Our hotel customers are short of staff in the evening and at night. They want a delivery robot that takes meals and guest supplies from the desk to the rooms by itself.

1. We expect to build 3,000 a year.
2. It serves two guests on one trip, and each can reach only their own goods. It carries 15 kg, half in each compartment. Goods 280 mm wide and 350 mm deep must pass straight in, 220 mm high in one compartment and 200 mm in the other.
3. A compartment opens or shuts by itself within 4 s and stays locked without power. No moving edge may press harder than 60 N.
4. A spilt drink of 0.25 l stays inside its compartment.
5. It passes a 550 mm gap, turns round within a 700 mm circle, stands no higher than 1,100 mm and weighs at most 65 kg empty.
6. It travels at 1.2 m/s on carpet, and crosses 35 mm lift gaps, 5 mm thresholds and ramps of 1 in 8.
7. It works for 8 hours, then recharges within 6 hours at our wall dock. The dock has two sprung contacts, 125 and 150 mm above the floor, and gives 5 A. The robot may arrive 25 mm off centre.
8. It finds its own way, sees people and furniture ahead, keeps off stairs, and stops if its front touches something.
9. One red button at the front stops all motion, within 0.6 m of travel. Staff can then push the robot aside.
10. A standing guest uses a touchscreen of at least 9 inches. The robot speaks, listens, and calls lifts by radio.
11. A technician changes the battery with the robot standing.
12. We assemble and wire in our own hall. We have a sheet-metal and machine shop, and regular suppliers of mouldings, castings, extrusions, turned parts, circuit boards, drives and electronics.

## Design

**What the floor asks of the wheels**

I start with the 700 mm turning circle. A body 420 mm wide, 490 mm long and 1,000 mm high, with 70 mm corners, sweeps a circle of 588 mm if it turns about its middle. With the driven axle 180 mm forward of the middle, the far corners would sweep about 900 mm. So two driven wheels sit at mid-length, with a castor in each corner.

Six wheels on a rigid chassis don't all touch an uneven floor. At the foot of a 1 in 8 ramp, the castors touch 158 mm ahead of the axle and 202 mm behind it. They bridge a dip of 158 × 202 / 360 × 0.125 = 11 mm, and fixed drive wheels would hang in it. Each drive wheel therefore sits on a sprung arm that drops 17 mm and rises 15 mm.

The arm pivots 100 mm ahead of the axle, and the spring pushes 155 mm behind the pivot. The spring gives 2.3 N/mm × 33 mm = 76 N, which is 118 N at the wheel. With the weight of wheel and arm, each tyre carries about 153 N. The pieces add up to about 57 kg, or 560 N, so 254 N stays on the castors. In the 11 mm dip a tyre still carries about 90 N.

Loaded, the robot weighs about 72 kg. The ramp takes 707 N × 0.124 = 88 N, or 3.6 N m per wheel. Carpet adds about 0.9 N m if I take 3% rolling resistance. A 5 mm threshold is worse: the 70 mm castors carry 401 N, of which the front pair has 401 × 202 / 360 = 225 N if the load is centred. It needs 0.6 of that as push, so 135 N, or 5.6 N m per wheel before the carpet. A 6.5 inch hub motor gives 6.5 N m steadily and 13 N m at peak. At 174 rpm it runs at 1.5 m/s. A geared motor would want the room between battery and wheel that the arm and spring fill, so I choose the hub motor.

A hard threshold puts an estimated 700 N into the arm's bump stop, on top of the compressed spring's 129 N, which means 829 × 1.55 = 1,285 N at the tyre. The tyre runs 65.5 mm outside the pivot block, and stop and spring act 20.4 mm outside it. The 10 mm pivot pin then bends with 1,285 × 65.5 − 829 × 20.4 = 67.3 N m, or about 690 MPa. That rules out mild steel, so the pin is hardened 42CrMo4, which yields at about 900 MPa. Its fatigue life at the edge of the press fit isn't shown; it must be worked out before release, and the pin made thicker if it falls short. The motor's flattened 15 mm axle sees about 160 MPa where its clamp begins, and its two 6002 bearings straddle the tyre's centre.

**Two doors that pass each other**

Hinged doors would swing into the guest and the corridor. Doors that slide sideways have nowhere to go, because the opening takes most of the width. Vertical doors fit, but not both in the same direction. The upper door's top is at 920 mm, and raising it by the bay's 315 mm would take it past the 1,100 mm limit. The lower door can't sink, because the base is under it.

So the upper door sinks 278 mm and the lower one rises 240 mm behind it. The gap between their skins is 7 mm, and 4 mm remains at the upper door's stiffening lips. An open upper door covers the lower bay, and the shut upper door keeps its own bay closed while the lower one is open.

Each door runs on two miniature rails, whose seats are 344 mm apart for the lower door and 374 mm for the upper. The carriages are only 45 mm long, so a pull at one edge could jam them. One gear motor therefore turns two belts, one per edge. A turn of the 20-tooth pulleys moves the door 60 mm, so 100 rpm gives 100 mm/s. The motor's 0.65 N m could pull 68 N. I limit the current in hardware to 0.44 A going up, which is 50 N, or 0.48 N m at the shaft. The upper door with its carriers weighs about 18 N. Going down, a limit of 0.29 A would give 33 N, and 51 N with that weight. This second limit isn't in the model yet; 0.44 A would press with 68 N. The worm gear holds the doors without power.

**Frame and skin**

The chassis is a 6 mm steel plate. Under it a bent steel pan holds the 4.6 kg battery between the wheels, which keeps it low and leaves the top for electronics. Four 20 mm posts carry a 3 mm steel deck, and the laser scanner looks out through the slit below it.

Above the deck stand four aluminium extrusions. The front pair has one face for each door's rail, so a die sets the distance between them. A welded frame would need those faces machined afterwards. A 2 mm aluminium shelf and head plate tie the uprights together.

At 3,000 a year I mould the skin: PC-ABS for cap, doors and base covers, ABS for shells and bay liners. Thermoformed panels would need their lugs and screw bosses bonded on. Moulding asks for 3 mm walls and 0.6 degrees of draft, and the liners lean by that angle so that their floors are level. Flat and bent metal is laser-cut, which needs no press tools.

A lip 3 mm over each liner's floor would hold about 3 × 290 × 375 mm³ = 0.33 l, but only on level ground. Braking at 2 m/s² down a ramp needs √(2 × 250,000 × 0.33 / 290) = 24 mm. The fascia's lip therefore ends in a dam 25 mm over the floor, sealed underneath and up both corners. Goods standing in the liquid would push it higher still, so two slotted racks of 1 mm aluminium in each bay carry them level with the dam. Hook-and-loop pads hold the racks, which lift out over the dam for washing.

**Sensing, stopping and wiring**

The laser sees 240 degrees in one plane, and a depth camera covers the view ahead. Two floor sensors look down through the chassis. The whole front cover floats and presses a rubber switch edge, with 4 mm of stroke, so a push from ahead counts anywhere on it.

The stop button has two contacts. Each opens one relay in the drive supply and one enable input of the servo driver, so wheels and doors lose power without software. Relays in each motor's lead then short its phases and brake the wheel. A release button at the back frees them while it is held.

The motor leads leave through the hollow axles and rise in 190 mm slack loops. One trunk with power and data climbs behind the liners, outside the laser's view. No wire rides on a door. The front cover has a 300 mm loop to a plug, so it can be drawn off and unplugged.

**Building and servicing**

Castors, pan, pivots and posts go on the chassis plate first, then the wheel arms and base electronics. The tower is built on its deck, with rails already on the uprights, and set on the posts. Shelf, head plate, door drives and wiring follow, then liners, fascia, sill sealant, racks, doors, and last the outer shells. To change the battery, a technician takes out two screws at the skirt, draws off the rear cover, unplugs the pack's two leads, removes two screws from the gate and pulls the pack out by its strap.

**Check against the brief**

- Volume: the processes suit 3,000 a year; whether the hall can assemble that many isn't shown until the assembly times are added up. Shop and regular suppliers cover the made parts, except the wound spring and the foam, which need a source.
- Goods: met. The clear openings are 320 mm wide, and 247 and 207 mm high; the bays are 409 mm deep. The open upper door stands 45 mm above its bay's racks, so goods are lifted over it and part of the 293 mm height over the racks can't be used for tall boxes. Nothing yet holds goods back on the level racks: braking down a ramp takes a friction of 0.33, and goods that slide against a door can catch its lip and jam it. The racks need a front edge 4 mm high, which leaves 203 mm of the lower opening.
- Load: 7.5 kg per bay, met: spread out, it puts about 20 MPa into the racks' strips and at most 23 MPa into the shelf, which yield at about 160 MPa. Separate access: met.
- Doors: 2.8 and 2.4 s, met; held without power by the worm gear, but what pull gear and belts withstand is to be tested. The edge force is missed at 68 N until the door board has the lower limit for going down, which makes it 51 N by calculation; the impact of the moving door is to be tested. There is no light barrier or slip clutch.
- Spill: met on level ground. Braking down a ramp takes 24 mm of the dam's 25 mm, and the racks' feet add about 0.5 mm; the first surge swings higher than that, so the dam must rise and the lower opening with it, by an amount that tests must show. Missed for a cup that tips forward over the dam: it empties in front of it, and the drink runs out past the door. The racks need a removable cup holder at the back.
- Size: about 421 mm wide, 588 mm circle, 1,000 mm high, all met. Mass: met at about 57 kg. The larger base and pack, the brakes and any ballast must add less than 8 kg; their weight is still to be added up.
- Speed, gaps, thresholds, ramps: motor torque and travel met by calculation; grip is to be tested. At a ramp's foot the tyres carry about 180 N together, and the full 109 N of slope and carpet would need a friction of 0.6. A 35 mm gap drops a castor 4.7 mm, less than the threshold.
- Running time: 480 Wh / 60 W = 8.0 h, with no reserve for an ageing pack; to be tested. An aged pack at 80% gives 6.4 h, so it must grow to 25 Ah plus what the added brakes and sensors draw; 25 Ah takes 5 h plus taper with the computers off. In 6 h the dock gives 30 Ah at most, so whether the added draw still fits is to be checked.
- Charging: 20 Ah at 5 A takes 4 h plus the final taper with the computers off, met for this pack. Left on, computers, screen and sensors would draw about 1.3 A of that, which makes it 5.4 h before the taper. In the dock the power board therefore has both 12 V converters switched off until the pack is full. The strips are straight for 29 mm each side of centre, which covers the 25 mm; but 22 mm off centre the dock's contact meets a countersunk screw head, so charging there is to be tested.
- Finding its way and seeing ahead: to be tested. Stairs: missed at full speed by the floor sensors, which look only 60 mm ahead of the front castors' contact. At 2 m/s² they can save the robot below about 0.5 m/s, less what their delay costs; above that, stairs depend on map and camera. Nothing looks rearward while it docks. A range sensor in the cap must stop it at any drop 0.6 m ahead of the castors, as stopping takes an estimated 0.45 m, and others must guard the rear.
- Front contact: partly missed. Only the front cover switches, and it ends about 214 mm above the floor, so a table edge against the doors isn't felt. Its 4 mm can't absorb a collision at full speed either. Force sensors under the deck, to be tried out, must feel the tower's contacts, and a safety-rated laser must brake the robot before it hits anyone.
- Stop: an estimated 0.45 m on the level, to be tested. On a ramp it is missed: there is no holding brake, so an unpowered robot creeps down. The button is only 153 mm above the floor, so people must bend. Pushing aside: possible, but awkward, because the release button is 135 mm above the floor and must be held meanwhile. Each hub motor needs a spring-applied brake that the release button frees, and both buttons must move up into the cap, front and back.
- Screen: 10.5 inches, met. It lies about 980 mm up and 7 degrees from level; whether a standing guest reads it under ceiling lamps is to be tested. Voice and lift radio: fitted, to be tested.
- Battery change: the robot stays standing, met; reaching the pack's plugs behind the service panel is to be tested.

The soft suspension has a price. An empty robot's castors lift on one side at a push of 254 N × 0.137 m / 1.0 m = 35 N at the top, and it nods in a hard stop. Stronger castor loading would take grip from the tyres. A child could pull it over, forwards as well as sideways, so base and castors must go wider and longer, to about 500 by 550 mm and a 686 mm circle. Tilt tests must show whether it needs ballast too, ramp tests whether the tyres still grip, and trial runs whether it still steers through a 550 mm gap with 25 mm to spare on each side.

The model that follows has none of these changes yet, and can't be released without them.

design.py (build123d, millimetres) builds the pieces and their assembly, and ends with product, the parts list, where each made piece names the folder of its shop programs. Its other words: bodies: what moves as one, the first standing still; joins: how the copies of a body hold; joints: a tree, each at 0 in the pose drawn; stops: copies that meet at the end of a range; couples: gears, screws, belts and cables; rolls: how it runs on the floor; springs: their two ends; order: each copy with the way it comes from, and how far; show: about six seconds of the product at work; along: threaded on before the wire is fixed; bends: pressed aside as the other moves; carries: the load of its use; yearly: how many are made in a year; spec: the ratings, loads, sizes and flows of such a product; drives: what moves each axis; tools: tool points with their payload; harnesses: wires and cables with their ends, holds and runs, cut to length. Part 1 of 4:

FILE: design.py
"""Two-bay hotel delivery robot: a sprung differential drive under a tower with two sliding doors."""

import math
from contextlib import contextmanager
from functools import cache

from build123d import *


# ---- Outer body. Shells and large plates share the robot's origin, on the floor between the wheels.
HALF_W, HALF_D, HEIGHT, CORNER = 210, 245, 1000, 70
WALL, LIP, RIB, DRAFT = 3, 2.5, 1.6, 0.6  # mouldings: wall, lips and lugs, ribs, degrees
SKIRT_Z, BASE_TOP, COLLAR_Z, DECK_Z = 30, 216.5, 242, 277
SEAM_Z, BROW_Z, BROW_X = 904, 922, (180, 198)  # the cap's lower edge steps up over the door
SIDE_Y, SHELL_GAP, DOOR_GAP = 178.5, 0.6, 1.5  # half length of a side shell; fixed and moving gaps
END_GAP = 1.2  # at the ends of the tall shells, whose lengths vary as they shrink
SIDE_IN = 204  # inner edge of the side shells' rims
SEAM_LEAN, COLLAR_R = 33, 6  # the base covers part on a slant; the collar's shoulder is blended
BUMP, BUMP_PLAY = 4, 0.2  # the front cover floats, and is the bumper: its stroke, and the play in its guides
WAIST = [(88, -139, 20), (197, -46, 20), (197, 232, 57)]  # the wall behind the laser slit leaves 240 degrees clear
TILT, CROWN_R = 7, 640  # the screen's slope, and the radius that rounds the cap over behind it
RIM_Y, RIM_Z, RIM_RISE = -187, 963, 1.3  # a point of the cap's side rim, and the degrees that it rises
SCOOP = [(214, 0), (180, 8), (140, 42)]  # hollow along each side of the cap: x, height over the rim
GLASS_W, GLASS_D, GLASS_T, GLASS_Y, GLASS_Z = 276, 196, 2, -195, 970
LIT_AREA, PANEL = (226, 150), (244, 166, 12)  # lit area, and the display behind the glass
TAPE_OUT, TAPE_IN, TAPE_T = (GLASS_W - 1, GLASS_D - 1, 2), (PANEL[0] + 5, PANEL[1] + 5, 3), 1  # foam tape under the glass
LEDGE = GLASS_T + TAPE_T
LIGHT_X, LIGHT_Y, LIGHT_Z, LIGHT_H, LENS_T = 82, -190, 164, 22, 2.5  # inner end, outer end, middle, height
LIGHT_SLANT = 14  # a light's lower edge ends that much sooner round the corner
STOP_Z, CUP_D, CUP_DEEP, STOP_HOLE = 153, 57, 30, 22.3  # IEC 60947-5-1 panel hole
WINDOW_W, WINDOW_H, WINDOW_Z, WINDOW_T = 54, 16, 195, 1.5
CLIP_Y, CLIP_Z, CLIP_SIZE, CLIP_T, CLIP_HOLE = 135, 41, 20, 1.4, 10  # square clips on the skirt

# ---- Bays and doors
BAY_W, BAY_D, BAY_R = 320, 409, 20
BAY_H = {"lower": 235, "upper": 315}
FLOOR_Z = {"lower": 280, "upper": 565}  # tops of deck and shelf
SILL = 10  # a bay's floor over the plate that carries it
DAM = 22  # over the sill, and so 25 over the liner's floor: holds a spilt drink when the robot brakes down a ramp
RACK, RACK_AT, RACK_PAD, RACK_PADS = (142, 364, 1), (73, -12), (10, 25), (123, 320)  # two racks side by side in each bay
FASCIA_X, FASCIA_Y, FASCIA_R, FASCIA_BACK = 178, 227, 44, -178
MOUTH_Y, MOUTH_LIP, SEAL_W, LINER_BOSS_X, LINER_BOSS_Z = -206, 9, 6, 58, 28
LINER_L, SPRUE_STUB = BAY_D - FASCIA_Y - MOUTH_Y, 5
BODY_PLAN, LOWER_DOOR_PLAN = (HALF_W, HALF_D, CORNER), (194, 235, 52)  # half width, half depth, corner radius
DOOR_EDGE = {"lower": FASCIA_BACK - 2 * WALL, "upper": -SIDE_Y - DOOR_GAP}
DOOR_Z = {"lower": (279, 570), "upper": (558, BROW_Z - DOOR_GAP)}
TRAVEL = {"lower": 240, "upper": -278}  # the lower door rises behind the upper; the upper sinks to the collar
SLOT_X, SLOT_W, SLOT_Z = 198, 7, (342, 892)  # slots for the upper door's carriers, too narrow for a finger

# ---- Door drives
SEAT_X = {"lower": 172, "upper": 187}  # faces of the front upright that carry the rails
RAIL_Y = {"lower": -125, "upper": -65}
BELT_Y = {"lower": -163, "upper": -27}
SWITCH_Y = {"lower": -105, "upper": -45}
CARRIAGE_Z = {"lower": 357, "upper": 759}  # with the doors shut
CARRIER_Z = {"lower": (326, 388), "upper": (626, 886)}
LUG_Z = {"lower": (335, 357, 379), "upper": (638, 756, 874)}
LUG_Y, CARRIER_Y, CARRIER_T = -191, -196, 3
RAIL_H, RAIL_PITCH, CARRIAGE_L, CARRIAGE_HOLES = 13, 25, 45.4, 20  # miniature rail 12, long carriage
BUFFER_D = 10
BELT_PITCH, BELT_W, BELT_OUT, PULLEY_TEETH = 3, 6, 8, 20  # HTD 3M
PITCH_R = BELT_PITCH * PULLEY_TEETH / (2 * math.pi)
SHAFT_Z, IDLER_Z, SHAFT_D, SHAFT_X, SHAFT_L, SHAFT_FLATS = 927, 312, 8, 33, 166, (12, 18)
SHAFT_FIT = SHAFT_D - 0.02  # slides into bearing, coupling and pulley
BEARING_X, GEARBOX_H, GEARBOX_TAP, COUPLING_X = 168, 33, 6, 32
GEARBOX_HOLES = [(y, z) for y in (-13, 35) for z in (-15, 15)]
MOTOR_FOOT, BEARING_FOOT = [(18, -12), (18, 34)], [(-18, -9), (-18, 9)]
TENSIONER_T, TENSIONER_SLOTS, TENSIONER_SCREWS = 3, (-20, 20), (-18, 22)  # 6 mm of slack takes a belt over the flanges
DOOR_FORCE = 50  # N in the belts at the bridges' limit of 0.44 A; the motor alone would give 68
CLAMP_X, CLAMP_FLOOR, CLAMP_BOSSES = (-4.5, 13), 1.7, [(8.5, -7), (8.5, 7)]
BELT_BACK, BELT_LAND, IDLER_TOP, PULLEY_SCREW, COUPLING_SCREWS, FLAT_X = 0.8, 0.38, 6.5, 8, (-6.5, 6.5), 3
BEARING_D, BEARING_SEAT = 16, 15.99  # flanged ball bearing F688, pressed in
SWITCH_L, SWITCH_H, SWITCH_BEYOND = 26, 12, 38  # at each end of its travel the carrier passes 1 mm over a switch

# ---- Tower frame
FRAME_X, PROFILE, HEAD_Z, PLATE_T, DECK_T = 167, 20, 901, 2, 3
UPRIGHT_L = HEAD_Z - PLATE_T - FLOOR_Z["lower"]
UPRIGHT_Y = (-176, -90, -10)  # front edge, step and rear edge of the front upright
PORT_X, PORT_Y, PORT_D, PORT_CORE = FRAME_X + PROFILE / 2, (-82, -17, 165), 5, 4.2  # screw ports in the uprights' ends
SHELF_SCREW_Y, SHELF_SCREW_Z = (-143, -113, PORT_Y[2]), 550
PLATE_Y, FLANGE_X, FRONT_FLANGE_X = (-214, 189), 100, 124
FLANGE_Y, WELL_X, WELL_Z = 199, 85, (308, 593, 875)  # rear flanges, and the rear shell's screw wells on them
FASCIA_SCREW_X, FASCIA_SCREW_Z = 110, (548, 924)
TOP_LUG_X, TOP_LUG_Y, REAR_LUG_Z, TAB_Y, TAB_W = 194, (-120, 30, 130), (330, 620, 850), (-140, 0, 140), 30
REST_Y, REST_Z = -12.5, (400, 600, 800)  # a pushed side shell rests on the front upright
COLLAR_SCREWS = [(x, y) for x in (-150, 150) for y in (-160, 150)]
CAP_SCREW_X, CAP_SCREW_Z, EAR_Y = 123, 916, 241.7
STRAP_X, STRAP_W, STRAP_T, STRAP_Y, STRAP_Z = 90, 20, 1.5, (-211, 16), (956, 980)
MIC_Y, MIC_Z, MIC_RING, MIC_SCREW_X = 88, 988, 35, 20
MIC_D, MIC_H, MIC_PORT, BOOT_H, BOOT_FITTED = 6, 3.5, 2, 5, 4.3  # a squeezed boot seals each microphone to its port
SPEAKER_X, SPEAKER_Z, SPEAKER_HOLES, SPEAKER_OFF = 30, 856, 42, 35
TRUNK_X, TRUNK_Y, AERIAL_X, AERIAL_Z = -30, 211, (30, 100), 950

# ---- Chassis and suspension
WHEEL_D, WHEEL_W, TRACK = 165, 45, 340
AXLE_Z, AXLE_D, AXLE_FLATS, AXLE_L = WHEEL_D / 2, 15, 13, 63
RIM_R, HUB_BEARINGS = 66, (-20, 10)
CHASSIS_Z, CHASSIS_T, CHASSIS_IN, SPINE_X, WELL_Y = 95, 6, 13, 103, (-118, 90)
CHASSIS_TOP = CHASSIS_Z + CHASSIS_T
CASTOR_X, CASTOR_Y, CASTOR_D, CASTOR_TRAIL, CASTOR_HOLES = 137, 180, 70, 22, 48
PAN_X, PAN_Y, PAN_Z, PAN_T, PAN_SCREW_Y, LEAD_NOTCH = 65, (-208, 166), 25, 3, (-190, 45, 152), (66, 22)
BOLT_X, PIVOT_Y, PIVOT_BOLTS, PIVOT_D, BUSH_D = 92, -100, 15, 10, 12
PIVOT_Z = AXLE_Z - 30  # a low pivot keeps driving and braking from jacking the body
DOWELS, DOWEL_D, DOWEL_L = [(-8, -20), (-8, 20)], 4, 16  # spring pins, ISO 8752, set each wheel's direction
BAR_W, BAR_H, BAR_L, CAP_T, CLAMP_BOLTS, SADDLE_SLOT, BAR_CHAMFER = 25, 20, 50, 10, 16, AXLE_D + 0.2, 0.5  # pivot block and axle clamp
ARM_W, ARM_T, ARM_TOP, ARM_SWING = 38, 3, 15.5, (-9.7, 8.6)  # the wheel rises 15 mm, and drops 17 into the foot of a 10 degree ramp
ARM_Z = PIVOT_Z + ARM_TOP
ARM_SIDE = 1.4  # a bush's flange and its end play
ARM_X = BOLT_X + BAR_W / 2 + ARM_SIDE + ARM_W / 2
PIN_L, PIN_GROOVE, CLIP_GROOVE = 70, BAR_W + ARM_W + 2 * ARM_SIDE, (8, 1.05)  # DIN 6799 8
BLOCK_H, BLOCK_TOP, BLOCK_DOWEL = 50, CHASSIS_Z - PAN_T - PIVOT_Z, 9
SPRING_Y, SPRING_D, SPRING_WIRE, SPRING_COILS, SPRING_FREE, SPRING_FITTED = 55, 30, 3, 18, 147, 114  # 77 N, or 153 N on each tyre: the castors keep 254 N
SPRING_TOP = ARM_Z + SPRING_FITTED
GUIDE_L, STOP_RING, STOP_WASHER, SHOULDER_L = 82, 5, 2, 70
BRACKET_W, BRACKET_T, BRACKET_SCREWS = 68, 5, [(-15, 115), (15, 115)]  # takes the bump stop's 700 N on a threshold
POST_D, POST_L, POST_TAP, POST_DRILL = 20, DECK_Z - CHASSIS_TOP, 16, 21.5
POSTS = [(s * x, y) for x, y in ((BOLT_X, PIVOT_Y - PIVOT_BOLTS), (175, 105)) for s in (-1, 1)]
COVER_LUG_X, COVER_LUG_Y, SKIRT_FOOT, SKIRT_W, SKIRT_T = (45, 125), 218, (-20, -34), 36, 4  # lugs under and over the chassis
BUMPER, BUMPER_RIB_X, BUMPER_PRELOAD, BUMPER_LEAD = (230, 9), 85, 0.3, (107, -235)  # the switch edge on the chassis's front
BATTERY, PAD, PAD_R, PAD_GAP, PAD_Z, RETAINER_SCREWS = (120, 340, 58), (70, 20, 10), 3, 8.5, 67, [(-30, 18), (30, 18)]
GATE_Y, GATE_T, GATE_SCREWS, PULL_Z, PULL_LOOP = BATTERY[1] / 2 + PAD_GAP, 4, [(-90, 78), (90, 78)], (36, 51), 40
BATTERY_LEAD, BATTERY_DATA, LEAD_HOLE, SWITCH_HOLE, TIE_H = (42, 44), (28, 44), (37, 202), (-183, -101), 4.5

# ---- Electrics: middle, size and hole pattern of each unit
LASER_Y, LASER_Z, LASER_HOLES, SENSOR_FOOT = -190, 184, (44, 36), [(x, y) for x in (-61, 61) for y in (-205, -175)]
CAMERA_Y, CAMERA_T, CAMERA_HOLES = -224, 12, 50
CLIFF_X, CLIFF_Y, CLIFF_H, CLIFF_HOLES = 87, -218, 9, [(-11, 0), (11, 0)]  # floor sensors look down through the chassis
BOARD_T, BOARD_OFF, BOARD_EDGE, BOARD_R = 1.6, 8, 4, 3
BOARDS = {"Power board": ((0, 138), (174, 100)), "Motion board": ((0, -112), (90, 56)), "Door board": ((-95, 83), (100, 96)), "Brake board": ((65, -18), (32, 72))}
BOARD_PROPS = {"Power board": [(-12, -46), (-12, 46)]}  # further screws beside the plugs
FUSE_PEG, WIRE_PADS = (55, 34.5), [(x, -20) for x in (-6, 0, 6)]
LIGHT_BOARD, LIGHT_BOARD_AT, LIGHT_BOARD_HOLES = (92, 44), (126, -226), [(0, -18), (0, 18)]
DRIVER, DRIVER_HOLES = (96, 130, 31), (60, 142)
TRAY, TRAY_HOLES, TRAY_OFF = (168, 160), (140, 144), 50
COMPUTER, COMPUTER_HOLES = (84, 100, 40), (60, 112)
TABLET_AT, TABLET, TABLET_HOLES = (85, 115), (120, 80), (112, 72)
SERVICE_W, SERVICE_H, SERVICE_D, SERVICE_Y, SERVICE_SCREWS = 220, 92, 44, 241.5, [(-101, 221), (101, 221)]
CONTACT, CONTACT_Z, CONTACT_SCREW_X = (70, 12, 3), (125, 150), 22
SLEEVE_D, WASHER_T = 5, 0.5  # a contact's screws clamp brass sleeves, and not the panel
BUTTON_X, BUTTON_Z, BUTTON_HOLE = 72, (135, 168), 16.2
FAN_X, FAN_Z, FAN, FAN_HOLES = -72, 150, 50, 40

# ---- Standard parts
CLINCH = {3: (4.2, 6.3, 1.5), 4: (5.4, 7.9, 2)}  # clinch nuts: hole, body, height
HEADS = {  # screw heads: diameter, height
    "ISO7380": {3: (5.7, 1.65), 4: (7.6, 2.2), 5: (9.5, 2.75), 6: (10.5, 3.3)},
    "ISO4762": {3: (5.5, 3), 6: (10, 6), 8: (13, 8)},
    "ISO10642": {3: (6.72, 0), 4: (8.96, 0)},
    "TAPPING": {2.9: (5.5, 2.4), 4.2: (8, 3.5), 4.8: (9.1, 4)},
}
NUT_H, RING_T = 2.4, 0.8  # ISO 4032 M3, and the ring terminal between two of them
PITCH = {3: 0.5, 4: 0.7, 5: 0.8, 6: 1, 8: 1.25, 16: 1, 22: 1.5}
SCREWS = {  # machine screws and set screws come with a thread-locking patch
    **{f"Button screw {size}": f"ISO7380 {size}" for size in ("M3x6", "M3x14", "M4x6", "M4x8", "M4x10", "M5x16", "M6x8", "M6x10", "M6x12", "M6x16")},
    **{f"Cap screw {size}": f"ISO4762 {size}" for size in ("M3x8", "M6x60", "M6x70", "M8x16", "M8x35")},
    **{f"Countersunk screw {size}": f"ISO10642 {size}" for size in ("M3x16", "M4x8", "M4x10")},
    **{f"Tapping screw {size}": f"TAPPING {size}" for size in ("2.9x9.5", "4.2x13", "4.8x13")},
}

SLOPE = math.tan(math.radians(DRAFT))
SIDES = {"left": -1, "right": 1}
DOORS = ("lower", "upper")
UP, DOWN, FRONT, REAR, LEFT, RIGHT = (0, 0, 1), (0, 0, -1), (0, -1, 0), (0, 1, 0), (-1, 0, 0), (1, 0, 0)
CREST_Y = GLASS_Y + (HEIGHT - GLASS_Z) / math.tan(math.radians(TILT)) + CROWN_R * math.tan(math.radians(TILT / 2))
CAP_SCREW_Y = HALF_D - (CAP_SCREW_Z - SEAM_Z) * SLOPE
SCREEN = Location((0, GLASS_Y, GLASS_Z), (TILT, 0, 0)) * Pos(0, GLASS_D / 2)


# ---- Features


def grid(dx, dy, x=0, y=0):
    """The corners of a rectangular hole pattern."""
    return [(x + i * dx / 2, y + j * dy / 2) for i in (-1, 1) for j in (-1, 1)]


def rect(u0, u1, v0, v1, r=0):
    return [(u0, v0, r), (u1, v0, r), (u1, v1, r), (u0, v1, r)]


def centred(w, h, r=0, u=0, v=0):
    return rect(u - w / 2, u + w / 2, v - h / 2, v + h / 2, r)


def both_sides(half):
    """A symmetric outline from its right half."""
    return [*half, *[(-p[0], *p[1:]) for p in reversed(half)]]


def plan(inset=0, shape=BODY_PLAN):
    """The body seen from above, that far inside its skin."""
    return centred(2 * (shape[0] - inset), 2 * (shape[1] - inset), shape[2] - inset)


def across(axis, level):
    """The sketch plane across an axis: (y, z) for X, (x, z) for Y, (x, y) for Z."""
    return {"X": Plane.YZ.offset(level), "Y": Plane.XZ.offset(-level), "Z": Plane.XY.offset(level)}[axis]


def prism(axis, corners, start, end, draft=0):
    """An outline of corners (u, v, radius) extruded along an axis; with draft it narrows toward the end."""
    points = [p[:2] for p in corners]
    if sum(a[0] * b[1] - a[1] * b[0] for a, b in zip(points, points[1:] + points[:1])) < 0:
        points.reverse()
    with BuildPart() as solid:
        with BuildSketch(across(axis, start)) as outline:
            Polygon(*points, align=None)
            for u, v, r in (p for p in corners if len(p) > 2 and p[2]):
                fillet(outline.vertices().sort_by_distance((u, v, 0))[0], r)
        extrude(amount=(end - start) * (-1 if axis == "Y" else 1), taper=draft)
    return solid.part


def rods(axis, centres, d, start, end, draft=0):
    """Round bosses or holes along an axis; with draft they narrow toward the end."""
    way = Vector(*(float(axis == a) for a in "XYZ")) * math.copysign(1, end - start)
    length = abs(end - start)
    planes = [Plane(across(axis, start).from_local_coords(c), z_dir=way) for c in centres]
    if draft:
        return [Solid.make_cone(d / 2, d / 2 - length * math.tan(math.radians(draft)), length, p) for p in planes]
    return [Solid.make_cylinder(d / 2, length, p) for p in planes]


def rod(d, start, end):
    return rods("Z", [(0, 0)], d, start, end)


def slots(axis, centres, length, width, start, end, angle=0):
    with BuildPart() as solid:
        with BuildSketch(across(axis, start)):
            with Locations(*centres):
                SlotOverall(length, width, rotation=angle)
        extrude(amount=(end - start) * (-1 if axis == "Y" else 1))
    return solid.part


def turned(*profile):
    """A profile of (radius, z) revolved about z."""
    with BuildPart() as solid:
        with BuildSketch(Plane.XZ):
            Polygon(*profile, align=None)
        revolve(axis=Axis.Z)
    return solid.part


def bent(axis, path, t, start, end):
    """Bent sheet: the path is one face, the metal lies to its left, and each bend has an inside radius of t."""
    points = [Vector(*p) for p in path]
    ways = [(b - a).normalized() for a, b in zip(points, points[1:])]
    near, far = [], []
    for p, a, b in zip(points, ways[:1] + ways, ways + ways[-1:]):
        turn = a.cross(b).Z
        q = p + Vector(-a.Y - b.Y, a.X + b.X) * (t / (1 + a.dot(b)))
        radii = (0, 0) if abs(turn) < 1e-9 else (2 * t, t) if turn > 0 else (t, 2 * t)
        near.append((p.X, p.Y, radii[0]))
        far.append((q.X, q.Y, radii[1]))
    return prism(axis, near + far[::-1], start, end)


def cut(*tools):
    for tool in tools:
        add(tool, mode=Mode.SUBTRACT)


def trim(*tools):
    for tool in tools:
        add(tool, mode=Mode.INTERSECT)


def mirrored(part):
    with BuildPart() as other:
        add(part)
        mirror(about=Plane.YZ, mode=Mode.REPLACE)
    return other.part


# ---- Skin


@cache
def cap_body(inset):
    """The cap as a solid, that far inside its skin: a sloping crown with a scoop along each side."""
    y0 = CREST_Y - CROWN_R * math.sin(math.radians(TILT))
    reach, foot = HALF_D + 10, SEAM_Z - inset
    rim = Location((0, RIM_Y, RIM_Z), (RIM_RISE, 0, 0))
    hollow = Edge.make_three_point_arc(*SCOOP)
    with BuildPart() as cap:
        with BuildSketch(Plane.YZ):
            with BuildLine():
                slope = Line((-reach, crown_z(-reach) - inset), (y0, crown_z(y0) - inset))
                crown = JernArc(slope @ 1, slope % 1, CROWN_R, -23)
                Polyline(crown @ 1, ((crown @ 1).X, foot), (-reach, foot), slope @ 0)
            make_face()
        extrude(amount=HALF_W + 2, both=True)
        centres = [(s * hollow.arc_center.X, hollow.arc_center.Y) for s in (-1, 1)]
        cut([rim * scoop for scoop in rods("Y", centres, 2 * (hollow.radius + inset), -100, 2 * reach)])
        fillet([e for e in cap.edges() if e.length > 100 and SCOOP[2][0] < abs(e.center().X) < HALF_W], 14 - inset)
        trim(prism("Z", plan(inset), foot, HEIGHT + 1, DRAFT))
        band = [f for f in cap.faces() if abs(f.normal_at().Z) < 0.1]
        fillet([e for f in band for e in f.edges() if e.bounding_box().min.Z > BROW_Z], 4.5 - inset)
    return cap.part


def crown_z(y):
    """The height of the cap's middle."""
    if y < CREST_Y - CROWN_R * math.sin(math.radians(TILT)):
        return GLASS_Z + (y - GLASS_Y) * math.tan(math.radians(TILT))
    return HEIGHT - CROWN_R + math.sqrt(CROWN_R**2 - (y - CREST_Y) ** 2)


def brow(drop, bottom):
    """The upper door's outline from the front: its top edge steps down in both corners."""
    return both_sides([(HALF_W + 8, bottom), (HALF_W + 8, SEAM_Z - drop), (BROW_X[1] - drop / 3, SEAM_Z - drop, 6), (BROW_X[0] - drop / 3, BROW_Z - drop, 6)])


def microphones():
    return [(MIC_RING * math.cos(k * math.pi / 3), MIC_Y + MIC_RING * math.sin(k * math.pi / 3)) for k in range(6)]


def brow_opening():
    return prism("Y", both_sides([(BROW_X[1] + 4.5, SEAM_Z - 4), (BROW_X[0], BROW_Z, 6)]), -2 * HALF_D, -SIDE_Y)


def cap_moulding():
    bosses = [([(s * STRAP_X, y) for s in (-1, 1)], z) for y, z in zip(STRAP_Y, STRAP_Z)]
    bosses.append(([(s * MIC_SCREW_X, MIC_Y) for s in (-1, 1)], MIC_Z))
    with BuildPart() as cap:
        add(cap_body(0))
        cut(cap_body(WALL), brow_opening())
        add(SCREEN * prism("Z", centred(GLASS_W + 9, GLASS_D + 9, 6), -LIP, -LEDGE - LIP, 30))  # ledge under the glass
        cut(SCREEN * prism("Z", centred(GLASS_W + 2, GLASS_D + 2, 3), 1, -LEDGE, 9))
        cut(SCREEN * prism("Z", centred(PANEL[0] + 4, PANEL[1] + 4, 3), 0, -6, 9))
        for centres, z in bosses:
            skin = crown_z(centres[0][1])
            add(rods("Z", centres, 6.4, skin - 2, z, 1))
            cut(rods("Z", centres, 2.5, z, skin - 2.4, DRAFT))
        add(rods("Z", microphones(), MIC_D + 2, HEIGHT - 2, MIC_Z + MIC_H + BOOT_FITTED, 2))  # flat seats for the boots
        cut(rods("Z", microphones(), MIC_PORT, MIC_Z, HEIGHT + 1))
    return cap.part


def cap_screws():
    return [(s * CAP_SCREW_X, CAP_SCREW_Z) for s in (-1, 1)]


def make_top_cap():
    with BuildPart() as cap:
        add(cap_moulding())
        cut(rods("Y", cap_screws(), 4.5, EAR_Y - 1, HALF_D + 1))
        cut(rods("Y", cap_screws(), 11, CAP_SCREW_Y + 1, CAP_SCREW_Y - WALL, 45))  # countersinks for ISO 10642 M4
    return cap.part


def wrapped_panel(shape, outline, inside, edge):
    """A panel that wraps two corners of the body as far as y = edge, with a stiffening lip above and below."""
    far = math.copysign(HALF_D + 1, edge)
    with BuildPart() as room:
        add(prism("Z", plan(WALL, shape), 0, HEIGHT))
        trim(prism("Y", inside, edge - math.copysign(1, edge), far, DRAFT))
    with BuildPart() as panel:
        add(prism("Z", plan(0, shape), 0, HEIGHT))
        trim(prism("Y", outline, edge, far, DRAFT))
        cut(room.part, prism("Z", plan(2 * WALL, shape), 0, HEIGHT))
    return panel.part


def door_outline(which, inset):
    z0, z1 = DOOR_Z[which]
    return brow(DOOR_GAP + inset, z0 + inset) if which == "upper" else rect(-HALF_W, HALF_W, z0 + inset, z1 - inset)


def lug_face(which):
    """The x at which screw heads bear on a door's lugs."""
    return SEAT_X[which] + RAIL_H - LIP - 1 + (2 * HALF_D + CARRIER_Y + LUG_Y) * SLOPE


def door_moulding(which):
    """A door panel with the lugs that its two carriers are screwed to."""
    shape = BODY_PLAN if which == "upper" else LOWER_DOOR_PLAN
    face = SEAT_X[which] + RAIL_H + (HALF_D + CARRIER_Y) * SLOPE
    with BuildPart() as lugs:
        for z in LUG_Z[which]:
            add(prism("Y", rect(face - LIP - 1, face, z - 7, z + 7), -HALF_D, LUG_Y + 6, DRAFT))
        mirror(about=Plane.YZ)
        trim(prism("Z", plan(1, shape), 0, HEIGHT))
    with BuildPart() as leaf:
        add(wrapped_panel(shape, door_outline(which, 0), door_outline(which, LIP), DOOR_EDGE[which]))
        add(lugs.part)
    return leaf.part


def door(which):
    reach = lug_face(which) + WALL
    with BuildPart() as leaf:
        add(door_moulding(which))
        cut(rods("X", [(LUG_Y, z) for z in LUG_Z[which]], 3.4, -reach, reach))
    return leaf.part


def make_upper_door():
    return door("upper")


def make_lower_door():
    return door("lower")


def wells():
    return [(s * WELL_X, z) for z in WELL_Z for s in (-1, 1)]


def rear_outline(inset):
    return rect(-HALF_W - 8, HALF_W + 8, DECK_Z + END_GAP + inset, SEAM_Z - END_GAP - inset)


def ear_notches():
    """The head plate's ears pass the rear shell's upper lip."""
    return [prism("Y", centred(32, 50, 0, s * CAP_SCREW_X, SEAM_Z + 20), HALF_D - WALL, FLANGE_Y) for s in (-1, 1)]


def make_rear_shell():
    with BuildPart() as shell:
        add(wrapped_panel(BODY_PLAN, rear_outline(0), rear_outline(LIP), SIDE_Y + SHELL_GAP))
        cut(ear_notches())
        for rib_x in (-120, 0, 120):
            add(prism("Y", rect(rib_x - RIB / 2, rib_x + RIB / 2, DECK_Z + 12, SEAM_Z - 12), HALF_D - 2, HALF_D - 11, DRAFT))
        add(rods("Y", wells(), 18, HALF_D - 1, FLANGE_Y, 2))
        cut(rods("Y", wells(), 14, HALF_D + 1, FLANGE_Y + WALL, 2))
        cut(rods("Y", wells()[2:4], 4.8, FLANGE_Y, HALF_D), slots("Y", wells()[:2] + wells()[4:], 7.5, 4.8, FLANGE_Y, HALF_D, 90))  # the middle row sets its height
        cut(slots("Y", [(SPEAKER_X, SPEAKER_Z + 6 * k) for k in range(-3, 4)], 42, 2.5, HALF_D - WALL, HALF_D))
    return shell.part


def side_outline(inset=0):
    return rect(inset - SIDE_Y, SIDE_Y - inset, DECK_Z + END_GAP + inset, HEAD_Z + LIP - inset)


def carrier_way(side):
    """A side shell's front rim stands back where the upper door's carrier runs."""
    return prism("X", rect(-SIDE_Y - 1, LIP + 1 - SIDE_Y, *SLOT_Z), side * SLOT_X, side * (SLOT_X + SLOT_W))


@cache
def make_right_side_shell():
    seat = PORT_Y[2] + PROFILE / 2 - (SIDE_IN - FRAME_X - PROFILE) * SLOPE
    with BuildPart() as shell:
        add(prism("X", side_outline(), SIDE_IN, HALF_W, 1))
        fillet(shell.faces().sort_by(Axis.X)[-1].edges(), 1)
        cut(prism("X", side_outline(LIP), SIDE_IN, HALF_W - WALL, 1))
        fillet(shell.faces().filter_by(Axis.X).sort_by(Axis.X)[1].edges(), 1)
        cut(carrier_way(1))
        for z in REST_Z:  # rests, ribs, lugs and tabs
            add(prism("X", centred(2, 30, 0, REST_Y, z), HALF_W - 2, SEAT_X["upper"] + 0.3, DRAFT))
        for y in (10, 90):
            add(prism("X", rect(y - RIB / 2, y + RIB / 2, DECK_Z + 2.5, HEAD_Z + 1), HALF_W - 2, SIDE_IN, DRAFT))
        for y in TAB_Y:
            add(prism("X", centred(TAB_W, 9, 2, y, DECK_Z - 1.5), SIDE_IN, SIDE_IN + 2))
        for y in TOP_LUG_Y:
            add(prism("X", rect(y - 10, y + 10, HEAD_Z, HEAD_Z + LIP), SIDE_IN, TOP_LUG_X - 6, DRAFT))
            cut(slots("Z", [(TOP_LUG_X - 5, y)], 14.5, 4.5, HEAD_Z - 1, SEAM_Z))
        for z in REAR_LUG_Z:
            add(prism("X", rect(seat, seat + WALL, z - 10, z + 10), SIDE_IN, PORT_X - 6, DRAFT))
            add(prism("X", rect(seat, seat + 2, z - 10, z + 10), SIDE_IN, HALF_W - 2))
            cut(slots("Y", [(PORT_X - 5, z)], 14.5, 4.5, seat - 1, SIDE_Y))
    return shell.part


def make_left_side_shell():
    return mirrored(make_right_side_shell())


def bay_outline(which, grow=0):
    sill = FLOOR_Z[which] + SILL
    return rect(-BAY_W / 2 - grow, BAY_W / 2 + grow, sill - grow, sill + BAY_H[which] + grow, BAY_R + grow)


def fascia_body(inset):
    """Everything behind the fascia's face, that far inside it."""
    x, ear = FASCIA_X - inset, FASCIA_BACK - WALL + inset
    half = [(x - 1, inset - FASCIA_Y, FASCIA_R - inset), (x, ear), (HALF_W + 60, ear), (HALF_W + 60, inset)]
    return prism("Z", both_sides(half), 0, HEIGHT)


def fascia_screws():
    return [(s * FASCIA_SCREW_X, z) for z in FASCIA_SCREW_Z for s in (-1, 1)]


def mouth_lip(which):
    """The outside of the fascia's lip, which reaches into a liner."""
    return prism("Y", bay_outline(which, LIP - 0.3), -FASCIA_Y, MOUTH_Y + MOUTH_LIP, DRAFT)


def mouth_opening(which):
    """The way through the fascia; the end of its lip is left standing as a dam."""
    lip, floor = MOUTH_Y + MOUTH_LIP, FLOOR_Z[which]
    with BuildPart() as opening:
        add(prism("Y", bay_outline(which, 0.3), -FASCIA_Y - 1, lip + 1, DRAFT))
        cut(prism("Y", rect(-HALF_W, HALF_W, floor, floor + SILL + DAM), lip + 2, lip - LIP, DRAFT))
    return opening.part


def make_fascia():
    ear, top, lip = SIDE_IN - 1.5, FASCIA_SCREW_Z[1] + 9, MOUTH_Y + MOUTH_LIP
    edge = [(ear, DECK_Z + END_GAP), (ear, SLOT_Z[0]), (SLOT_X, SLOT_Z[0], 2), (SLOT_X, SLOT_Z[1], 2), (ear, SLOT_Z[1]), (ear, top, 4)]
    z0, z1 = CARRIER_Z["lower"][0] - 4, CARRIER_Z["lower"][1] + TRAVEL["lower"] + 4
    with BuildPart() as room:
        add(fascia_body(WALL))
        cut(*[mouth_lip(bay) for bay in DOORS])
    with BuildPart() as fascia:
        add(fascia_body(0))
        trim(prism("Y", both_sides(edge), -HALF_D, FASCIA_BACK + 1))
        cut(room.part, *[mouth_opening(bay) for bay in DOORS])
        carriers = [(s * (SEAT_X["lower"] + RAIL_H + CARRIER_T / 2), (z0 + z1) / 2) for s in (-1, 1)]
        cut(slots("Y", carriers, z1 - z0, CARRIER_T + 2 * DOOR_GAP, lip, FASCIA_BACK, 90))
        cut(rods("Y", fascia_screws()[:2], 4.8, -HALF_D, lip), slots("Y", fascia_screws()[2:], 6.8, 4.8, -HALF_D, lip, 90))
    return fascia.part


def liner_place(which):
    """A liner leans by its draft, so that its floor is level."""
    return Location((0, MOUTH_Y, FLOOR_Z[which]), (-DRAFT, 0, 0))


def liner_body(which, inset, start=0):
    grow = 2 * WALL - inset - start * SLOPE
    outline = rect(-BAY_W / 2 - grow, BAY_W / 2 + grow, SILL - grow, SILL + BAY_H[which] + grow, BAY_R + grow)
    with BuildPart() as tub:
        add(prism("Y", outline, start, LINER_L + WALL - inset, DRAFT))
        fillet(tub.faces().sort_by(Axis.Y)[-1].edges(), 12 - inset)
    return tub.part


def make_sill_seal():
    """A bead of sealant under the fascia's lip and up both corners keeps a spill in its liner"""
    lip, floor = MOUTH_Y + MOUTH_LIP, FLOOR_Z["lower"]
    with BuildPart() as seal:
        add(liner_place("lower") * liner_body("lower", WALL))
        trim(prism("X", rect(lip - SEAL_W, lip, floor, floor + SILL + DAM + 3), -HALF_W, HALF_W))
        cut(mouth_lip("lower"))
    return Pos(0, 0, -floor) * seal.part


def liner_boss(which):
    """Where a liner's bosses meet the flange behind it, in its own frame."""
    flange = FLANGE_Y - (DECK_T if which == "lower" else PLATE_T)
    return (liner_place(which).inverse() * Pos(0, flange, FLOOR_Z[which] + LINER_BOSS_Z)).position


def liner(which):
    """A bay's tub, on three runners, with two bosses that reach the flange behind it."""
    boss = liner_boss(which)
    bosses = [(s * LINER_BOSS_X, boss.Z) for s in (-1, 1)]
    end = LINER_L - 15
    with BuildPart() as tub:
        add(liner_body(which, 0))
        for x in (-115, 0, 115):
            add(prism("X", [(0, 0), (end, end * SLOPE), (end, SILL), (0, SILL)], x - 1, x + 1))
        add(rods("Y", bosses, 8, LINER_L + 1, boss.Y, 1))
        add(rods("Y", [(0, SILL + BAY_H[which] / 2)], SPRUE_STUB, LINER_L + 1, boss.Y, 1))
        cut(liner_body(which, WALL, -1), rods("Y", bosses, 3.5, boss.Y, LINER_L + 2.4, DRAFT))
    return tub.part


def make_lower_liner():
    return liner("lower")


def make_upper_liner():
    return liner("upper")


def make_bay_rack():
    """It carries goods level with the dam, and a spilt drink runs through its slots."""
    w, length, t = RACK
    leg, top = w / 2 - t, SILL + DAM
    with BuildPart() as rack:
        add(bent("Y", both_sides([(14 - leg, SILL + t), (-leg, SILL + t), (-leg, top - t)]), t, -length / 2, length / 2))
        cut(slots("Z", [(0, 18 * k) for k in range(-9, 10)], w - 30, 8, top - 3, top))
    return rack.part


def waist(inset, start, end, draft=0):
    with BuildPart() as solid:
        with BuildSketch(Plane.XY.offset(start)):
            add(prism("Z", both_sides(WAIST), -1, 0).faces().sort_by(Axis.Z)[-1])
            if inset:
                offset(amount=-inset)
        extrude(amount=end - start, taper=draft)
    return solid.part


def ports():
    return [(s * PORT_X, y) for s in (-1, 1) for y in PORT_Y]


def make_collar():
    foot, ceiling = BASE_TOP + SHELL_GAP, DECK_Z - WALL
    with BuildPart() as collar:
        add(prism("Z", plan(), COLLAR_Z, DECK_Z, DRAFT))
        fillet(collar.faces().sort_by(Axis.Z)[-1].edges(), COLLAR_R)
        cut(prism("Z", plan(WALL), COLLAR_Z, ceiling, DRAFT))
        fillet(collar.faces().filter_by(Axis.Z).sort_by(Axis.Z)[1].edges(), COLLAR_R - WALL)
        add(waist(0, ceiling, foot, DRAFT))
        cut(waist(LIP, foot, ceiling, DRAFT))
        for centres, d in ((POSTS, POST_D + 1), (ports(), 13), (COLLAR_SCREWS, 4.5)):
            cut(rods("Z", centres, d, ceiling, DECK_Z))
        cut(slots("Z", [(TRUNK_X, TRUNK_Y)], 60, 22, ceiling, DECK_Z))
        cut([prism("Z", centred(2.4, TAB_W + 1, 0, s * (SIDE_IN + 1), y), DECK_Z - COLLAR_R, DECK_Z) for s in (-1, 1) for y in TAB_Y])
    return collar.part


@cache
def base_body(inset):
    """The front half of the base as a solid, that far inside its skin; it widens toward the seam by its draft."""
    back = 2 * SEAM_LEAN + 40 + inset
    half = [(HALF_W - inset - HALF_D * SLOPE, inset - HALF_D, CORNER - inset), (HALF_W - inset + (back - inset) * SLOPE, back)]
    with BuildPart() as base:
        add(prism("Z", both_sides(half), -20 - inset, DECK_Z))
        split(bisect_by=Plane((0, 0, BASE_TOP - inset), z_dir=(0, -SLOPE, 1)), keep=Keep.BOTTOM)
        fillet(base.faces().sort_by(Axis.Z)[-1].edges().sort_by(Axis.Y)[:-1], max(7 - inset, 1))
    return base.part


def base_layer(outer, inner, tool):
    """What lies between two depths under the base's skin and inside the tool."""
    with BuildPart() as layer:
        add(base_body(outer))
        trim(tool)
        cut(base_body(inner))
    return layer.part


def light_patch(grow, draft=0):
    """The room of the right-hand light, both of whose ends are slanted."""
    z0, z1, end = LIGHT_Z - LIGHT_H / 2 - grow, LIGHT_Z + LIGHT_H / 2 + grow, LIGHT_Y - LIGHT_SLANT / 2
    corners = [(LIGHT_X - 3 - 1.6 * grow, z0, 4 + grow), (HALF_W + 9, z0), (HALF_W + 9, z1), (LIGHT_X + 8 - 0.6 * grow, z1, 6 + grow)]
    with BuildPart() as room:
        add(prism("Y", corners, -HALF_D - 2, LIGHT_Y + LIGHT_SLANT, draft))
        split(bisect_by=Plane((0, end, LIGHT_Z), z_dir=(0, LIGHT_H, -LIGHT_SLANT)).offset(grow), keep=Keep.BOTTOM)
    return room.part


def clip_place(side, end):
    """A skirt clip's seat on the base's side, z outward."""
    return Location(Plane((side * (HALF_W - CLIP_Y * SLOPE), end * CLIP_Y, CLIP_Z), x_dir=UP, z_dir=(side, end * SLOPE, 0)))


def seam_side(end, beyond=0):
    """One side of the slanted seam between the base covers, seen from the side; its gap takes the bumper's stroke."""
    top = BASE_TOP + 2
    seam = [(SEAM_LEAN * (1 - 2 * (z - SKIRT_Z) / (top - SKIRT_Z)) + end * (BUMP + 1) / 2, z) for z in (SKIRT_Z - beyond, top + beyond)]
    return [*seam, *[(end * 2 * HALF_D, z) for _, z in reversed(seam)]]


def waist_opening(end):
    """A base cover's top reaches under the collar's wall; the front one's stays clear of the posts through its stroke."""
    return Pos(0, min(end, 0) * BUMP / 2) * waist(WALL, BASE_TOP - 10, DECK_Z)


def base_cover(end):
    """What both base covers share: end is -1 for the front one and 1 for the rear one."""
    turn = Rot(0, 0, 90 + 90 * end)
    with BuildPart() as cover:
        add(turn * base_body(0))
        cut(turn * base_body(WALL), waist_opening(end))
        trim(prism("X", seam_side(end), -HALF_W - 2, HALF_W + 2))
        for x, z in zip(COVER_LUG_X, (CHASSIS_Z - BUMP_PLAY - LIP / 2, CHASSIS_TOP + LIP / 2)):  # lugs straddle the chassis
            add([prism("Y", centred(22, LIP, 0, side * x, z), end * (HALF_D - 2), end * COVER_LUG_Y, DRAFT) for side in (-1, 1)])
        chamfer([e for e in cover.edges().filter_by(Axis.X) if abs(e.center().Y - end * COVER_LUG_Y) < 0.01], 0.7)
    return cover.part


def guide_slot(side, reach=HALF_W + 1):
    """The slot in which a side of the front cover slides on its guide."""
    back = CLIP_HOLE / 2 - BUMP_PLAY - CLIP_Y + 0.05
    length = CLIP_HOLE + BUMP + 0.5
    return slots("X", [(back - length / 2, CLIP_Z)], length, CLIP_HOLE, side * (HALF_W - 2 * WALL), side * reach)


def cheek(inset):
    """A shallow facet under the right-hand light, which leaves a raised nose round the stop button."""
    corners = [(LIGHT_X - 2, LIGHT_Z - 18), (42, 98), (136, 98)]
    with BuildPart() as facet:
        add(prism("Y", corners, -HALF_D - 1, -HALF_D + 2 + inset))
        a, b, c = (Vector(x, inset - HALF_D + deep, z) for (x, z), deep in zip(corners, (0.9, 0.9, -0.1)))
        split(bisect_by=Plane(a, z_dir=(b - a).cross(c - a)), keep=Keep.TOP)
    return facet.part


def light_board_holes(side):
    return [(side * (LIGHT_BOARD_AT[0] + u), LIGHT_Z + v) for u, v in LIGHT_BOARD_HOLES]


def laser_opening():
    return prism("Z", both_sides([(27, LASER_Y - 27 - BUMP, 26), (29, PIVOT_Y)]), BASE_TOP - 8, DECK_Z)


def make_front_cover():
    cup, floor, chassis = [(0, STOP_Z)], CUP_DEEP - HALF_D, CHASSIS_IN - HALF_D
    with BuildPart() as cover:
        add(base_cover(-1))
        cut(laser_opening())
        channel = base_layer(1, 2 * LENS_T, light_patch(2))
        hollows = [base_layer(-1, LENS_T, light_patch(0.2, DRAFT)), light_patch(-3), cheek(0)]
        add([channel, mirrored(channel)])
        cut(*hollows, *map(mirrored, hollows))
        add(rods("Y", cup, CUP_D + 2 * LIP, 1 - HALF_D, floor + WALL, 12))
        cut(rods("Y", cup, CUP_D, -HALF_D, floor, 12), rods("Y", cup, STOP_HOLE, floor, floor + WALL))
        fillet([e for e in cover.edges().filter_by(GeomType.CIRCLE) if abs(e.radius - CUP_D / 2) < 0.01], 2)
        cut(prism("Y", centred(WINDOW_W + 0.4, WINDOW_H + 0.4, 5.2, 0, WINDOW_Z), -HALF_D, WINDOW_T - HALF_D))
        cut(prism("Y", centred(WINDOW_W - 4, WINDOW_H - 4, 3, 0, WINDOW_Z), -HALF_D, WALL - HALF_D))
        bosses = light_board_holes(-1) + light_board_holes(1)
        add(rods("Y", bosses, 6.6, 2 - HALF_D, LIGHT_BOARD_AT[1] - BOARD_T, 1))
        cut(rods("Y", bosses, 2.55, LIGHT_BOARD_AT[1], WALL - HALF_D, DRAFT))
        for side in (-1, 1):  # one pair of ribs presses the switch edge, the other stops on the chassis
            for x, gap in ((BUMPER_RIB_X, BUMPER[1] - BUMPER_PRELOAD), (COVER_LUG_X[1], BUMP)):
                add(prism("Y", centred(LIP, CHASSIS_T + 3, 0, side * x, CHASSIS_Z + CHASSIS_T / 2), 2 - HALF_D, chassis - gap, DRAFT))
            cut(guide_slot(side))
    return cover.part


def rear_cover_moulding():
    with BuildPart() as cover:
        add(base_cover(1))
        cut(prism("Y", centred(SERVICE_W - 12, SERVICE_H - 12, 8, 0, CHASSIS_TOP + SERVICE_H / 2), HALF_D - WALL, HALF_D))
    return cover.part


def make_rear_cover():
    with BuildPart() as cover:
        add(rear_cover_moulding())
        cut([clip_place(side, 1) * rod(CLIP_HOLE, -WALL - 1, 1)[0] for side in (-1, 1)])
    return cover.part


@cache
def make_right_lens():
    return base_layer(0, LENS_T - 0.05, light_patch(0, DRAFT))


def make_left_lens():
    return mirrored(make_right_lens())


def make_window():
    with BuildPart() as window:
        with BuildSketch():
            RectangleRounded(WINDOW_W, WINDOW_H, 5)
        extrude(amount=WINDOW_T)
    return window.part


def square_clip(spigot):
    with BuildPart() as clip:
        with BuildSketch():
            RectangleRounded(CLIP_SIZE, CLIP_SIZE, 3)
        extrude(amount=CLIP_T)
        add(rod(CLIP_HOLE - 2 * BUMP_PLAY, -spigot, 0))
        with Locations((0, 0, CLIP_T)):
            CounterSinkHole(2.25, 4.5, counter_sink_angle=90)  # ISO 10642 M4
    return clip.part


def make_skirt_clip():
    """It clamps the rear cover to its bracket."""
    return square_clip(WALL - 0.2)


def make_bumper_guide():
    """Its spigot seats on the bracket, and leaves the front cover free to slide."""
    return square_clip(WALL + 2 * BUMP_PLAY)


def make_screen_glass():
    with BuildPart() as glass:
        with BuildSketch():
            RectangleRounded(GLASS_W, GLASS_D, 2)
            Rectangle(*LIT_AREA, mode=Mode.SUBTRACT)
        extrude(amount=-GLASS_T)
    return glass.part


def make_screen_tape():
    """Double-sided acrylic foam tape seals the glass, and gives as the cap grows and shrinks round it"""
    with BuildPart() as frame:
        with BuildSketch():
            RectangleRounded(*TAPE_OUT)
            RectangleRounded(*TAPE_IN, mode=Mode.SUBTRACT)
        extrude(amount=TAPE_T)
    return frame.part


def make_screen_panel():
    with BuildPart() as panel:
        add(prism("Z", centred(*LIT_AREA), -GLASS_T, 0))
        add(prism("Z", centred(*PANEL[:2], 1), -GLASS_T - PANEL[2], -GLASS_T))
        cut(sockets("Screen panel"))
    return panel.part


def contact_screws():
    return [(s * CONTACT_SCREW_X, z) for z in CONTACT_Z for s in (-1, 1)]


def service_body(inset):
    """The service panel as a solid, that far inside its skin; it is open to the front."""
    return prism("Y", centred(SERVICE_W - 2 * inset, SERVICE_H - 2 * inset, 4.5 - inset, 0, CHASSIS_TOP + SERVICE_H / 2), SERVICE_Y - SERVICE_D - 1, SERVICE_Y - inset, DRAFT)


def service_side():
    """The service panel from the side: its walls brace the face against the dock's push."""
    return [(SERVICE_Y - SERVICE_D, CHASSIS_TOP - 60), (SERVICE_Y + 60, CHASSIS_TOP - 60), (SERVICE_Y + 60, DECK_Z), (SERVICE_Y - 8, DECK_Z), (SERVICE_Y - 8, CHASSIS_TOP + 70), (SERVICE_Y - SERVICE_D, CHASSIS_TOP + 8)]


def service_slots():
    """The floor is cut back between the side walls, and slotted for its screws."""
    (x, y), top = SERVICE_SCREWS[1], CHASSIS_TOP + WALL + 1
    return [slots("Z", [(-x, y - 5), (x, y - 5)], 14.5, 4.5, SKIRT_Z, top, 90), prism("Z", both_sides([(x + 4, y - SERVICE_D), (x + 3, y - 5.5)]), SKIRT_Z, top)]


def make_service_panel():
    inside = SERVICE_Y - WALL
    with BuildPart() as panel:
        add(service_body(0))
        cut(service_body(WALL))
        trim(prism("X", service_side(), -SERVICE_W, SERVICE_W))
        for centres, d in ((contact_screws(), SLEEVE_D + 0.2), ([(BUTTON_X, z) for z in BUTTON_Z], BUTTON_HOLE), (grid(FAN_HOLES, FAN_HOLES, FAN_X, FAN_Z), 5.2)):
            cut(rods("Y", centres, d, inside, SERVICE_Y))
        cut(slots("Y", [(FAN_X, FAN_Z + 6.5 * k) for k in range(-2, 3)], 40, 4, inside, SERVICE_Y))
        cut(service_slots())
    return panel.part


def make_charging_contact():
    with BuildPart() as contact:
        with BuildSketch():
            SlotOverall(*CONTACT[:2])
        extrude(amount=CONTACT[2])
        with Locations(*[(s * CONTACT_SCREW_X, 0, CONTACT[2]) for s in (-1, 1)]):
            CounterSinkHole(1.7, 3.4, counter_sink_angle=90)  # ISO 10642 M3
    return contact.part


# ---- Chassis and suspension


def board_pattern(name):
    w, h = BOARDS[name][1]
    return grid(w - 2 * BOARD_EDGE, h - 2 * BOARD_EDGE) + BOARD_PROPS.get(name, [])


def board_holes(name, side=1):
    x, y = BOARDS[name][0]
    return [(side * x + u, y + v) for u, v in board_pattern(name)]


def pan_screws():
    return [(s * BOLT_X, y) for s in (-1, 1) for y in PAN_SCREW_Y]


def pivot_screws():
    return [(s * BOLT_X, PIVOT_Y + PIVOT_BOLTS) for s in (-1, 1)]


def pivot_dowels(*sides):
    return [(s * (BOLT_X + x), PIVOT_Y + y) for s in sides for x, y in DOWELS]


def cliff_screws():
    return [(s * CLIFF_X + x, CLIFF_Y + y) for s in (-1, 1) for x, y in CLIFF_HOLES]


def skirt_bracket_place(side, end):
    deep = WALL + (BUMP_PLAY if end < 0 else 0)
    return Location((side * (HALF_W - deep - CLIP_Y * SLOPE), end * (CLIP_Y - deep * SLOPE), CHASSIS_TOP), (0, 0, 90 - 90 * side + side * end * DRAFT))


def chassis_threads():
    """The chassis plate's tapped holes, by thread."""
    skirts = [tuple((skirt_bracket_place(s, e) * Pos(x, 0)).position)[:2] for s in (-1, 1) for e in (-1, 1) for x in SKIRT_FOOT]
    castors = [p for x, y in grid(2 * CASTOR_X, 2 * CASTOR_Y) for p in grid(CASTOR_HOLES, CASTOR_HOLES, x, y)]
    return {
        3: board_holes("Power board") + board_holes("Motion board") + cliff_screws(),
        4: skirts + SENSOR_FOOT + SERVICE_SCREWS + grid(*TRAY_HOLES) + grid(*COMPUTER_HOLES),
        6: castors + pan_screws() + pivot_screws() + [(s * ARM_X + x, y) for s in (-1, 1) for x, y in BRACKET_SCREWS],
    }


def make_chassis_plate():
    x, y, r = HALF_W - CHASSIS_IN, HALF_D - CHASSIS_IN, CORNER - CHASSIS_IN
    notch = [(SPINE_X, -LEAD_NOTCH[1], 3), (LEAD_NOTCH[0], -LEAD_NOTCH[1], 12), (LEAD_NOTCH[0], LEAD_NOTCH[1], 12), (SPINE_X, LEAD_NOTCH[1], 3)]
    half = [(x, -y, r), (x, WELL_Y[0], 3), (SPINE_X, WELL_Y[0], 3), *notch, (SPINE_X, WELL_Y[1], 6), (x, WELL_Y[1], 3), (x, y, r)]
    with BuildPart() as plate:
        add(prism("Z", both_sides(half), 0, CHASSIS_T))
        for d, centres in ((6.6, POSTS), (24, [LEAD_HOLE]), (10, [(-CLIFF_X, CLIFF_Y), (CLIFF_X, CLIFF_Y)]), (DOWEL_D, pivot_dowels(-1, 1)), *chassis_threads().items()):
            cut(rods("Z", centres, d, 0, CHASSIS_T))
    return plate.part


def retainer_place():
    return Location((0, -GATE_Y, PAN_Z + PAN_T), (0, 0, 180))


def retainer_screws():
    return [tuple((retainer_place() * Pos(*p)).position)[:2] for p in RETAINER_SCREWS]


def make_battery_pan():
    x, z = GATE_SCREWS[1]
    with BuildPart() as pan:
        add(bent("Y", both_sides([(-SPINE_X, CHASSIS_Z - PAN_T), (-PAN_X, CHASSIS_Z - PAN_T), (-PAN_X, PAN_Z)]), PAN_T, *PAN_Y))
        for side in (-1, 1):  # ears for the gate
            add(bent("X", [(GATE_Y, z - 8), (GATE_Y, CHASSIS_Z), (PAN_Y[1], CHASSIS_Z)], PAN_T, side * (x - 12), side * SPINE_X))
        cut(prism("X", rect(-LEAD_NOTCH[1], LEAD_NOTCH[1], AXLE_Z - 6, DECK_Z, 6), -HALF_W, HALF_W))
        cut(rods("Z", pan_screws() + pivot_screws() + POSTS[:2], 6.6, AXLE_Z, CHASSIS_Z), rods("Z", pivot_dowels(-1, 1), DOWEL_D + 1, AXLE_Z, CHASSIS_Z))
        cut(rods("Z", retainer_screws(), 4.5, PAN_Z, AXLE_Z), rods("Y", GATE_SCREWS, CLINCH[4][0], GATE_Y - PAN_T, GATE_Y))
    return pan.part


def make_battery_retainer():
    with BuildPart() as retainer:
        add(bent("X", [(0, PAD_Z + PAD[1] / 2 - PAN_Z), (0, 0), (28, 0)], PLATE_T, -45, 45))
        cut(rods("Z", RETAINER_SCREWS, CLINCH[4][0], 0, PLATE_T))
    return retainer.part

def make_battery_gate():
    """It shuts the battery's tunnel from behind; the leads pass its notch, and the pull strap passes under it."""
    (x, z), foot, top = GATE_SCREWS[1], PULL_Z[1] + 2, CHASSIS_Z - 7
    a, b, floor = BATTERY_LEAD[0] + 10, BATTERY_DATA[0] - 6, PAN_Z + PAN_T + BATTERY_LEAD[1] - 5
    outline = both_sides([(-x - 9, top, 3), (-x - 9, z - 7, 3), (-PAN_X, foot, 6)]) + [(a, top, 2), (a, floor, 5), (b, floor, 5), (b, top, 2)]
    with BuildPart() as gate:
        add(prism("Y", outline, GATE_Y, GATE_Y + GATE_T))
        cut(rods("Y", GATE_SCREWS, 5, GATE_Y, GATE_Y + GATE_T))
    return gate.part


def make_battery_pad():
    """Foam with a slick film on its outer face"""
    with BuildPart() as pad:
        with BuildSketch():
            RectangleRounded(*PAD[:2], PAD_R)
        extrude(amount=PAD[2])
    return pad.part


def tapped_bar(length):
    """A round bar with both ends chamfered."""
    with BuildPart() as bar:
        add(rod(POST_D, 0, length))
        chamfer(bar.edges().filter_by(GeomType.CIRCLE), BAR_CHAMFER)
    return bar.part


def make_deck_post():
    with BuildPart() as post:
        add(tapped_bar(POST_L))
        for z, way in ((0, 1), (POST_L, -1)):
            cut(turned((0, z), (3, z), (3, z + way * POST_TAP), (2.5, z + way * POST_TAP), (2.5, z + way * (POST_DRILL - 1.5)), (0, z + way * POST_DRILL)))
    return post.part


def make_spring_guide():
    with BuildPart() as guide:
        add(tapped_bar(GUIDE_L))
        cut(rod(6.8, 0, GUIDE_L), rod(8, 0, POST_TAP), rod(8, GUIDE_L - POST_TAP, GUIDE_L))
    return guide.part


def make_pivot_block():
    with BuildPart() as block:
        add(prism("Z", centred(BAR_W, BAR_L), BLOCK_TOP - BLOCK_H, BLOCK_TOP))
        cut(rods("Z", [(0, -PIVOT_BOLTS), (0, PIVOT_BOLTS)], 6.6, BLOCK_TOP - BLOCK_H, BLOCK_TOP))
        cut(rods("Z", DOWELS, DOWEL_D, BLOCK_TOP - BLOCK_DOWEL, BLOCK_TOP))
        with Locations(Plane.YZ.offset(BAR_W / 2)):
            CounterSinkHole(PIVOT_D / 2, PIVOT_D / 2 + BAR_CHAMFER, counter_sink_angle=90)
    return block.part


def pin_profile():
    """Radius and height along the pivot pin: 0.03 tight in its block, 0.08 slack in the bushes."""
    seat, journal = PIVOT_D / 2 + 0.015, PIVOT_D / 2 - 0.02
    return [(seat - 0.5, 0), (seat, 1), (seat, BAR_W - 1), (journal, BAR_W), (journal, PIN_L - 0.6), (journal - 0.6, PIN_L)]


def make_pivot_pin():
    with BuildPart() as pin:
        add(turned((0, 0), *pin_profile(), (0, PIN_L)))
        cut(ring(BUSH_D, CLIP_GROOVE[0], PIN_GROOVE, PIN_GROOVE + CLIP_GROOVE[1]))
    return pin.part


def make_swing_arm():
    axle, spring, foot = -PIVOT_Y, SPRING_Y - PIVOT_Y, -14
    tail = spring + 20
    with BuildPart() as arm:
        add(bent("Y", both_sides([(ARM_W / 2, foot), (ARM_W / 2, ARM_TOP)]), ARM_T, foot, tail))
        trim(prism("X", [(foot, foot, 12), (axle + BAR_L / 2, foot, 30), (tail, -4, 5), (tail, ARM_TOP + 1), (foot, ARM_TOP + 1)], -ARM_W, ARM_W))
        cut(rods("X", [(0, 0)], BUSH_D, -ARM_W, ARM_W), rods("Z", [(x, axle + y) for x, y in DOWELS], DOWEL_D, 0, ARM_TOP))
        cut(rods("Z", [(0, axle - CLAMP_BOLTS), (0, axle + CLAMP_BOLTS)], 9, 0, ARM_TOP))
        cut(slots("Z", [(0, spring + 1.5)], 21, 13, 0, ARM_TOP, 90))
    return arm.part


def make_axle_saddle():
    with BuildPart() as saddle:
        add(prism("Z", centred(BAR_W, BAR_L), 0, BAR_H))
        cut(prism("Z", centred(BAR_W, SADDLE_SLOT), AXLE_Z - AXLE_FLATS / 2 - ARM_Z, BAR_H))
        cut(rods("Z", [(0, -CLAMP_BOLTS), (0, CLAMP_BOLTS)], 9, 0, BAR_H), rods("Z", DOWELS, DOWEL_D, 0, BAR_H))
    return saddle.part


def make_axle_cap():
    with BuildPart() as cap:
        add(prism("Z", centred(BAR_W, BAR_L), -CAP_T, 0))
        cut(rods("Z", [(0, -CLAMP_BOLTS), (0, CLAMP_BOLTS)], 8, -CAP_T, 0))
    return cap.part
